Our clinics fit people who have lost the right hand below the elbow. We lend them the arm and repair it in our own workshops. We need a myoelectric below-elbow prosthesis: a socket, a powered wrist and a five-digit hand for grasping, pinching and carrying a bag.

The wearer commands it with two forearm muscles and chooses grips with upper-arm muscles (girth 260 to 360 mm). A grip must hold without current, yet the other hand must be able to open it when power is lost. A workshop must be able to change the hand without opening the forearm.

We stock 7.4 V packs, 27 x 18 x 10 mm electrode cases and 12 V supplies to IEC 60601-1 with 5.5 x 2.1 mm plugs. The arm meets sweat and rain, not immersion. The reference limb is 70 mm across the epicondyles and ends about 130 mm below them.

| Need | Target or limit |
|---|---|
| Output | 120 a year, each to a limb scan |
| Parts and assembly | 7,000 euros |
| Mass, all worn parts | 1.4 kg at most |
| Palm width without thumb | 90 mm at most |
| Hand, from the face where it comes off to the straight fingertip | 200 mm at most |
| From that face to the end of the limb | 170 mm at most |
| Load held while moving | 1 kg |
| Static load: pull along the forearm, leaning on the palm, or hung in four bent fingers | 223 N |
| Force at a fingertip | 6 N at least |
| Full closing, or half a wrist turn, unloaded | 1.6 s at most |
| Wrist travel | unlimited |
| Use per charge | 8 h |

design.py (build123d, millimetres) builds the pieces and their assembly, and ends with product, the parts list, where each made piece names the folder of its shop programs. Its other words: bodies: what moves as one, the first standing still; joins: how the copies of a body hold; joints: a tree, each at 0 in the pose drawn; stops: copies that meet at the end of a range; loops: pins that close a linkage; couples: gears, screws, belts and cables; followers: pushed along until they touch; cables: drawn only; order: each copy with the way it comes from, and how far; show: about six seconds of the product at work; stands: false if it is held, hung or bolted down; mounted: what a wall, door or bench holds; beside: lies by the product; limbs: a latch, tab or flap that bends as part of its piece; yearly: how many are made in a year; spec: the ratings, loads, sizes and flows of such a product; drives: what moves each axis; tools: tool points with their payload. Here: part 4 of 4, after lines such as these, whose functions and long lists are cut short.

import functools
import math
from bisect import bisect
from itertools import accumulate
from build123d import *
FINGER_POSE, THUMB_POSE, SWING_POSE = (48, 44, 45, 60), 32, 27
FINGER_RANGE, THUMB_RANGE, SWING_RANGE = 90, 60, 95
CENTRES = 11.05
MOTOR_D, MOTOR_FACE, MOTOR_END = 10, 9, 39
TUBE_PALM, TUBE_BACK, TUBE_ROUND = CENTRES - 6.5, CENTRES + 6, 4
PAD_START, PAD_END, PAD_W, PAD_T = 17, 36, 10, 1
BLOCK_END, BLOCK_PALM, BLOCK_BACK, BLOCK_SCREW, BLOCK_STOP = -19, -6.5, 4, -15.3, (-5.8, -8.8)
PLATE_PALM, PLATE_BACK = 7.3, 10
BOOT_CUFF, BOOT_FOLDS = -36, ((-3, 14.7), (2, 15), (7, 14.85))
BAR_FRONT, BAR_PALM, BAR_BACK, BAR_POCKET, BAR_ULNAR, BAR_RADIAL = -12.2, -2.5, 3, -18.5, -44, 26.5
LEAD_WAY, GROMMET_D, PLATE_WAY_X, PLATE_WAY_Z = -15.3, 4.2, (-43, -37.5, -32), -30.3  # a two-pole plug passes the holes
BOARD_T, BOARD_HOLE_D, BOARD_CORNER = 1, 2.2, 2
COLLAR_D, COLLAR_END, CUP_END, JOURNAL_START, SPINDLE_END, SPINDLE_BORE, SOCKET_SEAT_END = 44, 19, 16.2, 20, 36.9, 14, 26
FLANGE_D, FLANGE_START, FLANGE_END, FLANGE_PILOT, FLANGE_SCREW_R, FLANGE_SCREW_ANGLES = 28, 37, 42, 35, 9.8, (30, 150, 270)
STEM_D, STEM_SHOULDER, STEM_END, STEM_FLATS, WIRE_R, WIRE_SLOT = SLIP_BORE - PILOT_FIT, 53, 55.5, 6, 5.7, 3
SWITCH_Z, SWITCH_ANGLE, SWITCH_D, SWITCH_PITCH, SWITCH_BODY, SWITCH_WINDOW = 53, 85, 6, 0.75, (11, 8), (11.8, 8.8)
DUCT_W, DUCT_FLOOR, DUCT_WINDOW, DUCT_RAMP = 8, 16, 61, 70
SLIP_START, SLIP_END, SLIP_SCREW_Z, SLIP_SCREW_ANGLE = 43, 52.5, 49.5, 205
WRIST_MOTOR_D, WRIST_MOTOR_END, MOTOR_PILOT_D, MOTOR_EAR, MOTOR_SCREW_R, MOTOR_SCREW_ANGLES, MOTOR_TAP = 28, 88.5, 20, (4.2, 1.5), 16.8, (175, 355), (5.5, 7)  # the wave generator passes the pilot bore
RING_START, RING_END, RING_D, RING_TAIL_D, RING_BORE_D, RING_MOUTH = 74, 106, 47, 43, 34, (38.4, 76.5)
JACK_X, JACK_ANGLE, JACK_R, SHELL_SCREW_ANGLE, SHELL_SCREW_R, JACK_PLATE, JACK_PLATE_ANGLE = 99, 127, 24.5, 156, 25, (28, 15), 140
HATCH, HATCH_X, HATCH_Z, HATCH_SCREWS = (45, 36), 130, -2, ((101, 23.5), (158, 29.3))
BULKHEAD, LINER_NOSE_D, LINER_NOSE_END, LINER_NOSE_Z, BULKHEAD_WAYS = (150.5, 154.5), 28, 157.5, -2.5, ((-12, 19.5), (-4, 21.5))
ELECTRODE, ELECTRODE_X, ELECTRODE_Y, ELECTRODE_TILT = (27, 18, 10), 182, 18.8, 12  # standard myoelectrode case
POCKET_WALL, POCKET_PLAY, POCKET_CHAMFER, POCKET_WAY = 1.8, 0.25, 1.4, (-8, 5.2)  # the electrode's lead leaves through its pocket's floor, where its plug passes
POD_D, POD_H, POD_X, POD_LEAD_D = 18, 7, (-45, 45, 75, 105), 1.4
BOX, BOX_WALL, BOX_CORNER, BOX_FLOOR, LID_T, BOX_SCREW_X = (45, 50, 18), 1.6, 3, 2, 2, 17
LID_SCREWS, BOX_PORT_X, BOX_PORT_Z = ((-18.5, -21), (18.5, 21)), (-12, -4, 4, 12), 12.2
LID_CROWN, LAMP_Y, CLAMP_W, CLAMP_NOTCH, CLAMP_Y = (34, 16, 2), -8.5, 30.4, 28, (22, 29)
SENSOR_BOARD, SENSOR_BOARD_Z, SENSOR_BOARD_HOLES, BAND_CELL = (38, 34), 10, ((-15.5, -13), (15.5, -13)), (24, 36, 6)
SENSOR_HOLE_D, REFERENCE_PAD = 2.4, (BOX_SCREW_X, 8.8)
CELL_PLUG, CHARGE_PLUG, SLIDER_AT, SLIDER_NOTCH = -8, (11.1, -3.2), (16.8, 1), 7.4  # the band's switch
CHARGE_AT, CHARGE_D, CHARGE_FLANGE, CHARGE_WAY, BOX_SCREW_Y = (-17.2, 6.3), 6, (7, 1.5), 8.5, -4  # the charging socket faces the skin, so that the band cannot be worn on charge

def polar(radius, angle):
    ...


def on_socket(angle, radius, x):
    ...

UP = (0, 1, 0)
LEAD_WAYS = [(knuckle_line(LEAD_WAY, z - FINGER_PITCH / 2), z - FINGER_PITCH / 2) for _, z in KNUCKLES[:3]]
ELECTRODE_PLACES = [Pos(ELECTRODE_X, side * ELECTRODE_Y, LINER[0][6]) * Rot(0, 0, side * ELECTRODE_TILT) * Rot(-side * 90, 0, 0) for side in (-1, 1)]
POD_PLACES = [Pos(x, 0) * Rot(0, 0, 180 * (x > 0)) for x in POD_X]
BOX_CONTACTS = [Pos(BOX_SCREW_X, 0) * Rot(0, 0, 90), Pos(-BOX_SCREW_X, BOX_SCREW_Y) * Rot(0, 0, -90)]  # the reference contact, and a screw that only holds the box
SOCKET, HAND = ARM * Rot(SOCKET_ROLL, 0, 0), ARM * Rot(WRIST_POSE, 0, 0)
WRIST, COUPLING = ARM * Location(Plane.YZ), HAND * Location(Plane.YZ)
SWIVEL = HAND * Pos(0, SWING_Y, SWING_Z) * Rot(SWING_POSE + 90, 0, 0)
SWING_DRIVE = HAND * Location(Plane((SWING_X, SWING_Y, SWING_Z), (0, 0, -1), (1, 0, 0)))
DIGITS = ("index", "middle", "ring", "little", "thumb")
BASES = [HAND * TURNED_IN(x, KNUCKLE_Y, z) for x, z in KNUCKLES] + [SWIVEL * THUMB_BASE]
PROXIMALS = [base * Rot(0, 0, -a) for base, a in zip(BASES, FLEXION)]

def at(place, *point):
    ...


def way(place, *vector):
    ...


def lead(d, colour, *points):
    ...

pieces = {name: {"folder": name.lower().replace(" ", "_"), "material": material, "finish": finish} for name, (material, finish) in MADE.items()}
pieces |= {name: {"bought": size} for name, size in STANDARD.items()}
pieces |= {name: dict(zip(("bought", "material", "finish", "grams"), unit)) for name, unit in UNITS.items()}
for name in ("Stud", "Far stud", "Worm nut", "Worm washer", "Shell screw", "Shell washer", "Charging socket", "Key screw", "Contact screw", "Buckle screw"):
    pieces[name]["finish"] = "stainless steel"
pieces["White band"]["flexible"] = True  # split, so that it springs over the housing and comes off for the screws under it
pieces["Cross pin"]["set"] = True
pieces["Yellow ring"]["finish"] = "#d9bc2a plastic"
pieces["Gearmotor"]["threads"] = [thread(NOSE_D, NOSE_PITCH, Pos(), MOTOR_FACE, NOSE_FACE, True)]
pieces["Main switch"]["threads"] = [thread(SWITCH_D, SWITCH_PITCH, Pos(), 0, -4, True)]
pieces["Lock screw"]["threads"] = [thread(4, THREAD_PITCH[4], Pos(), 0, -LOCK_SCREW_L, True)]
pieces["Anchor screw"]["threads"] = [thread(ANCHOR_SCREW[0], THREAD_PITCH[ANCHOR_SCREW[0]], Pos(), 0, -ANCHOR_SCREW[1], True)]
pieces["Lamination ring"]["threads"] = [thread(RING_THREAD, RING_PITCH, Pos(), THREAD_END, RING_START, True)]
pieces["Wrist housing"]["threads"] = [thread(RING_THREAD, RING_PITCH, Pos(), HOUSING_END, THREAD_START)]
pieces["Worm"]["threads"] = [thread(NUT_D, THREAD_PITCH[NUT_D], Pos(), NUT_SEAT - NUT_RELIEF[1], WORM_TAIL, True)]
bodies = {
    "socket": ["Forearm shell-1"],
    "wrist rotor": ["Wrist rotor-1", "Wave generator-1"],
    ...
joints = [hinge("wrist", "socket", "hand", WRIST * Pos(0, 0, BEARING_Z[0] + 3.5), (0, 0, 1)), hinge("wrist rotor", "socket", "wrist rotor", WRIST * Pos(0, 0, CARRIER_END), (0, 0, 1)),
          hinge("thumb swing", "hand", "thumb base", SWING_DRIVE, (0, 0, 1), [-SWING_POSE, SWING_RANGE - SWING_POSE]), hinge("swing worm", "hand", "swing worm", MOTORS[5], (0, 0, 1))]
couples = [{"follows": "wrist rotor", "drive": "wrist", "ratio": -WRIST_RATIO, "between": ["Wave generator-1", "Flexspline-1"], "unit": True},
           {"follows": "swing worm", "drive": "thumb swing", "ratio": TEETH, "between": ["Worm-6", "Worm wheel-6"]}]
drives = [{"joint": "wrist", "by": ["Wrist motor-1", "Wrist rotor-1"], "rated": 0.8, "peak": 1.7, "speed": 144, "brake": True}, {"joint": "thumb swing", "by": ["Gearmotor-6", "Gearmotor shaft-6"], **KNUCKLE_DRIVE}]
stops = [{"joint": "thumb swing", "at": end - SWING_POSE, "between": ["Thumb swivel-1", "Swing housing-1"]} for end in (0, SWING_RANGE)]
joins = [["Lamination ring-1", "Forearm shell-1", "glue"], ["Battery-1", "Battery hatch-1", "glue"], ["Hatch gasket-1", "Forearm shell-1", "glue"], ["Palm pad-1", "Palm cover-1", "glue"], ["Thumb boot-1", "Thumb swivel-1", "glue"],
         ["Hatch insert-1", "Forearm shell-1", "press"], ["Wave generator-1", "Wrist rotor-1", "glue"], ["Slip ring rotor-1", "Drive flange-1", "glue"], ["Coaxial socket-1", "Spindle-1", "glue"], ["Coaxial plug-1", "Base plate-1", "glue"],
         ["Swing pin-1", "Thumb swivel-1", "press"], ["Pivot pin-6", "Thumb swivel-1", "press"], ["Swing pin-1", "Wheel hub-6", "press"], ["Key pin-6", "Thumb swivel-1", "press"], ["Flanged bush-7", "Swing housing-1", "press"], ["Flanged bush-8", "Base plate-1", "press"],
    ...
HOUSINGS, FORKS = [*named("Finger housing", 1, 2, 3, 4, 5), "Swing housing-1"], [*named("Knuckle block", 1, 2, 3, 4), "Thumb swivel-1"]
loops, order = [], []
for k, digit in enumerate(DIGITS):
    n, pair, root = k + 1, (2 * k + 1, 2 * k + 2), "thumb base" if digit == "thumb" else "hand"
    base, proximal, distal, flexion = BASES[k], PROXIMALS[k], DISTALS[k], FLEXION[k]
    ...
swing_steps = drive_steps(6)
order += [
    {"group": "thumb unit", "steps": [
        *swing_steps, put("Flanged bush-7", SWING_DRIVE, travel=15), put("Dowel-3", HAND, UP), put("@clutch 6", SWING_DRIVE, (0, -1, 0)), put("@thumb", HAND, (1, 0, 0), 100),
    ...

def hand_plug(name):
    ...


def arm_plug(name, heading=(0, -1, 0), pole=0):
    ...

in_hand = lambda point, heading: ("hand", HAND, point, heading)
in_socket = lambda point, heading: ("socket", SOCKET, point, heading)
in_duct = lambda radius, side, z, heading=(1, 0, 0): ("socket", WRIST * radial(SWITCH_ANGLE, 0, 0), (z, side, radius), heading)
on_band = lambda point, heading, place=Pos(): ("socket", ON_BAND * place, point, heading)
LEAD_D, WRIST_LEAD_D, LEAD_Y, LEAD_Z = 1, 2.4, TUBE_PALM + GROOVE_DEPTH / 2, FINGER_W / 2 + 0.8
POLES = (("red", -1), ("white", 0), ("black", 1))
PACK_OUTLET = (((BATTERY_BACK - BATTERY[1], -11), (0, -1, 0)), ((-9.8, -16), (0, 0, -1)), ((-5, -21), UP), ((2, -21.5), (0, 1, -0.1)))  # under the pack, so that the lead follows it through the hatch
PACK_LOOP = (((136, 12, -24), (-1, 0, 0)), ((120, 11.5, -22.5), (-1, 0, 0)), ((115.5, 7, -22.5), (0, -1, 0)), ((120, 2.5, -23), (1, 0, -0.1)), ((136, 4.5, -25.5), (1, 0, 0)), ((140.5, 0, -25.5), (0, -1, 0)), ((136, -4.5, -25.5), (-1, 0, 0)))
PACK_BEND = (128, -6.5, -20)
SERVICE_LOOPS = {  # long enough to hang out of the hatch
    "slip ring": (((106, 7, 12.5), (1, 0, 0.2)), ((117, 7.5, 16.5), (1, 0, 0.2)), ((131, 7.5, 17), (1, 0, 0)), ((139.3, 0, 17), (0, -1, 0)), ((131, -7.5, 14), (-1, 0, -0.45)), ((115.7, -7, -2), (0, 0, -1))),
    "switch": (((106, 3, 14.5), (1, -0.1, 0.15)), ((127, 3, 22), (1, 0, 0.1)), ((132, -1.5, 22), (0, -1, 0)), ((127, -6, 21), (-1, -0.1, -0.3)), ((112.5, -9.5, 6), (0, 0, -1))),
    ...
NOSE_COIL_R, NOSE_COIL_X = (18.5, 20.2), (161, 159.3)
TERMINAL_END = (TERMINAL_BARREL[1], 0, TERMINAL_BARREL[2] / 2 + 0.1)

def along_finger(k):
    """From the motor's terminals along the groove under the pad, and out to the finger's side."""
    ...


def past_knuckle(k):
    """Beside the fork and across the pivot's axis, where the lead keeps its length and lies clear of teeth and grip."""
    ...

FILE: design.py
def through_bar(k):
    x, z = LEAD_WAYS[k]
    return [in_hand((x, y, z), UP) for y in (BAR_PALM - 0.5, BAR_BACK + 5)]


def through_plate(k):
    return [in_hand((PLATE_WAY_X[k], y, PLATE_WAY_Z), UP) for y in (PLATE_PALM - 2, PLATE_BACK + 0.5)]


def along_duct(side):
    return [in_duct(r, side, z) for r, z in ((17.5, DUCT_WINDOW), (17.4, DUCT_RAMP), (15.5, RING_MOUTH[1]), (15.5, WRIST_MOTOR_END))]


def service_loop(name, shift=0):
    return [in_socket((x - shift, y + shift, z + shift), heading) for (x, y, z), heading in SERVICE_LOOPS[name]]


def through_bulkhead(k):
    return [in_socket((x, *BULKHEAD_WAYS[k]), (-1, 0, 0)) for x in (BULKHEAD[1] + 1, BULKHEAD[0] - 1)]


def electrode_lead(k, side):
    """Out through the pocket's floor and once round the inner socket's nose, so that it is threaded while that is still outside the shell."""
    place, back = SOCKET * ELECTRODE_PLACES[k], ELECTRODE[2]
    out = [("socket", place, (POCKET_WAY[0], -side * y, z), (0, -side, rise)) for y, z, rise in ((-1.5, back, 1.5), (4, back + POCKET_WALL + 0.9, 0), (12, back + 1.6, -0.7))]
    coil = [in_socket((NOSE_COIL_X[k], side * y, LINER_NOSE_Z + z), (0, -side * z, y)) for angle in range(120, 420 - 45 * (side < 0), 45) for y, z in [polar(NOSE_COIL_R[k], angle)]]
    return [*out, *coil, *through_bulkhead(k)]


def pod_lead(k, port):
    """Out under the pod's rim, round the box's corner, and through the clamp to its socket."""
    side, out = math.copysign(1, POD_X[k]), abs(POD_X[k])
    return lead(POD_LEAD_D, "black", on_band((4.6, 0, POD_LEAD_D / 2), (1, 0, 0), POD_PLACES[k]), on_band((POD_D / 2, 0, POD_LEAD_D / 2), (1, 0, 0), POD_PLACES[k]), on_band((side * (out - 16), 12, 2), (-side * 0.2, 1, 0.2)),
                on_band((port + side * 8, 30 + out / 8, 10), (-side, 0, 0.2)), *(on_band((port, y, BOX_PORT_Z), (0, -1, 0)) for y in (CLAMP_Y[1], SENSOR_BOARD[1] / 2)))


# Battery rail: 7.4 V (6.6 to 8.4) from the 2S pack, 8 A at most, through a 5 A fuse and a load switch on the forearm board; it takes 4.4 A at most.
# The main switch works the load switch by a thin pair and so cuts every drive; so does a plug in the charging socket.
# Charging: from a 12 V medical supply (IEC 60601-1) through the forearm board's charger, 0.5 A to 8.4 V, which reads the pack's thermistor and bears 22 V.
# Wrist motor, 1.2 A: DRV8871 on the forearm board. Its brake, 0.2 A, holds 3 N m at the hand and is lifted by a transistor there; one lead of four cores.
# Hand, held to 3 A in all by its controller: supply and return of AWG 24 and one data core run through the slip ring and the coaxial plug.
# Six gearmotors, 0.65 A each at stall: three DRV8833 on the hand board, a pair to each. Their shunts sense grip and the stops, and the current's ripple is counted for the angle.
# The worms lock, so there are no brakes. Without power the other hand pulls a digit open against its clutch; the controller finds the angle again at the next stop.
# Logic rails: 3.3 V, 100 mA, from a regulator on each board. The forearm's controller hears the band and the fitter by radio, and sounds a buzzer when the pack is low.
# Electrodes, 3 mA each: switched battery rail and one signal, a lead of three cores to dividers on the forearm board.
# Sensing band: its own 3.7 V cell, slide switch and 3.3 V regulator, 40 mA; a shielded pair from each pod, and one core from the box's reference contact.
# It is charged from a 5 V medical supply through a socket that the arm covers when it is worn, and a charger's voltage cuts its amplifiers and controller off.
cables = [
    lead(LEAD_D, "black", *along_finger(0), *past_knuckle(0), *through_bar(0), in_hand((-64, 13.5, 5.5), (1, 0, 0)), hand_plug("index")),
    *(lead(LEAD_D, "black", *along_finger(k), *past_knuckle(k), *through_bar(k), hand_plug(DIGITS[k])) for k in (1, 2)),
    lead(LEAD_D, "black", *along_finger(3), *past_knuckle(3), ("hand", BASES[3], (BLOCK_END + 0.5, 0.5, LEAD_Z - 0.2), (-1, 0, -0.1)), in_hand((-48, -5.5, -37), (0.6, 0.3, 0.7)), *through_plate(0), hand_plug("little")),
    lead(LEAD_D, "black", ("hand", SWING_DRIVE, (MOTOR_END, CENTRES, 1), (1, 0, 0)), in_hand((-44, -1, -28), (1, 0, -0.1)), *through_plate(1), hand_plug("thumb swing")),
    lead(LEAD_D, "black", *along_finger(4), ("thumb", PROXIMALS[4], (6, -0.8, LEAD_Z), (-1, -0.4, 0)), *(("thumb base", SWIVEL, *p) for p in (((-41, 15, -LEAD_Z), (0.6, -0.8, 0)), ((-36, -6, -5), (0, -1, 0)))),
         in_hand((-33, -7, 0), (0.2, -0.2, -1)), in_hand((-31, -4, -27), (-0.1, 0.6, -0.8)), *through_plate(2), hand_plug("thumb")),
    lead(WRIST_LEAD_D, "grey", in_hand((4, 0, 0), (-1, 0, 0)), in_hand((-1, 0, 0), (-1, 0, 0)), hand_plug("wrist")),
    lead(WRIST_LEAD_D, "grey", *(("hand", COUPLING, (0, r, z), (0, 0, 1)) for r, z in ((2, SOCKET_SEAT_END), (WIRE_R, FLANGE_PILOT - 0.5), (WIRE_R, SLIP_START)))),
    lead(WRIST_LEAD_D, "grey", in_duct(13.3, 2, SLIP_END), *along_duct(2), *service_loop("slip ring"), arm_plug("slip ring", (0, -0.7, -0.7))),
    *(lead(0.8, colour, in_duct(19, pole / 2 - 1, SWITCH_Z + 1.5, (0.85, 0, -0.5)), *along_duct(pole / 2 - 2), *service_loop("switch", pole / 2), arm_plug("switch", pole=pole / 2)) for colour, pole in POLES[::2]),
    lead(2, "red", in_socket((WRIST_MOTOR_END, -11, 4), (1, 0, 0)), *service_loop("motor"), arm_plug("motor", (-0.6, -0.8, 0))),
    lead(1.2, "red", ("socket", SOCKET * on_socket(JACK_ANGLE, JACK_R, JACK_X), (2.5, 0, -13), (0.7, 0, -0.7)), *service_loop("charger"), arm_plug("charger", (-0.2, -0.8, 0.5))),
    *(lead(1.4 if pole else 0.8, colour, *(in_socket((HATCH_X + 16 + 1.5 * pole, y, z), heading) for (y, z), heading in PACK_OUTLET), *(in_socket((x, y, z - 1.5 * pole), heading) for (x, y, z), heading in PACK_LOOP),
           in_socket(tuple(Vector(PACK_BEND) - (2.25 * pole, 0, 0)), (0, -0.3, 1)), arm_plug("battery", (0, -0.7, 0.7), 2.25 * pole)) for colour, pole in POLES),
    *(lead(1.2, "grey", *electrode_lead(k, side), *service_loop(name), arm_plug(name, (0, -1, -side * 0.6))) for k, (name, side) in enumerate((("medial", -1), ("lateral", 1)))),
    *(pod_lead(k, BOX_PORT_X[port]) for k, port in enumerate((0, 3, 2, 1))),
    lead(0.8, "green", on_band(TERMINAL_END, (1, 0, 0), BOX_CONTACTS[0]), on_band((*REFERENCE_PAD, SENSOR_BOARD_Z), (0, 0, 1))),
    lead(0.8, "red", on_band((*CHARGE_AT, BOX_FLOOR + CHARGE_FLANGE[1]), (-0.5, 0, 0.85)), *(on_band(*p) for p in (((-20, CHARGE_AT[1], SENSOR_BOARD_Z + BOARD_T), (0, 0, 1)), ((-16, 6, 15.3), (1, -0.1, 0)), ((4, -3, 16), (1, -0.1, 0)))),
         on_band((*CHARGE_PLUG, SENSOR_BOARD_Z + BOARD_T + 3), (0.7, 0, -0.7))),
    *(lead(0.8, colour, *(on_band((CELL_PLUG + pole, y, z), heading) for y, z, heading in ((-BAND_CELL[1] / 2, 5, (0, -1, 0)), (-21.7, 8.6, (0, 0, 1)), (-SENSOR_BOARD[1] / 2, BOX_PORT_Z, UP)))) for colour, pole in POLES),
]
STATIC_LOAD = 223  # newtons, leaning on the palm or hanging in the crooks of four fingers
OPEN = {digit: 2 - a for digit, a in zip(DIGITS, FINGER_POSE)}
FIST = {digit: 80 - a for digit, a in zip(DIGITS, FINGER_POSE)}

product = {
    "name": "Myoelectric below-elbow prosthesis",
    "yearly": 120,
    "pieces": pieces, "bodies": bodies, "joins": joins, "joints": joints, "stops": stops, "loops": loops, "couples": couples, "drives": drives, "cables": cables, "order": order,
    "limbs": [{"name": "boot cuff", "of": "Thumb boot-1", "box": [[-80, 19, -20], [BOOT_CUFF, 60, 20]], "at": at(BASES[4], 0, 0, 0), "axis": way(BASES[4], 0, 0, -1), "range": [-THUMB_POSE - 2, THUMB_RANGE - THUMB_POSE + 2]}],
    "followers": [{"joint": "boot cuff", "between": ["boot cuff", "Finger housing-5"], "toward": 1}],
    "tools": [{"on": "Palm pad-1", "at": at(HAND, -70, -35, -8), "payload_kg": 1}],
    "show": [
        {"move": {**OPEN, "thumb": -16, "thumb swing": -SWING_POSE + 2}, "seconds": 1},
        {"move": {"wrist": 75, "thumb swing": 88 - SWING_POSE}, "seconds": 1.3},
        {"move": {"index": 34 - FINGER_POSE[0], "middle": 36 - FINGER_POSE[1], "ring": FIST["ring"], "little": FIST["little"], "thumb": -6}, "seconds": 1.1},
        {"move": {"wrist": -70}, "seconds": 1.1},
        {"move": {"thumb": -14, "thumb swing": -22}, "seconds": 0.6},
        {"move": {**FIST, "thumb": 14}, "seconds": 0.8},
        {"move": {"wrist": 0, "thumb swing": 0, **dict.fromkeys(DIGITS, 0)}, "seconds": 1},
    ],
    "stands": False, "mounted": ["Inner socket-1"], "beside": ["Sensor box-1"],
    "spec": {"grams": 1100, "volts": 7.4, "run_hours": 8, "loads": [
        {"on": "Chassis-1", "newtons": STATIC_LOAD, "way": [-1, 0, 0]}, {"on": "Chassis-1", "newtons": STATIC_LOAD, "way": way(HAND, *UP), "at": at(HAND, -68, BAR_PALM, -8)},
        *({"on": housing, "newtons": STATIC_LOAD / 4, "way": way(place, *UP), "at": at(place, PAD_END, TUBE_PALM, 0)} for housing, place in zip(HOUSINGS, PROXIMALS[:4])),
        *({"joint": drive["joint"], "newton_metres": drive["peak"]} for drive in drives)]},
}
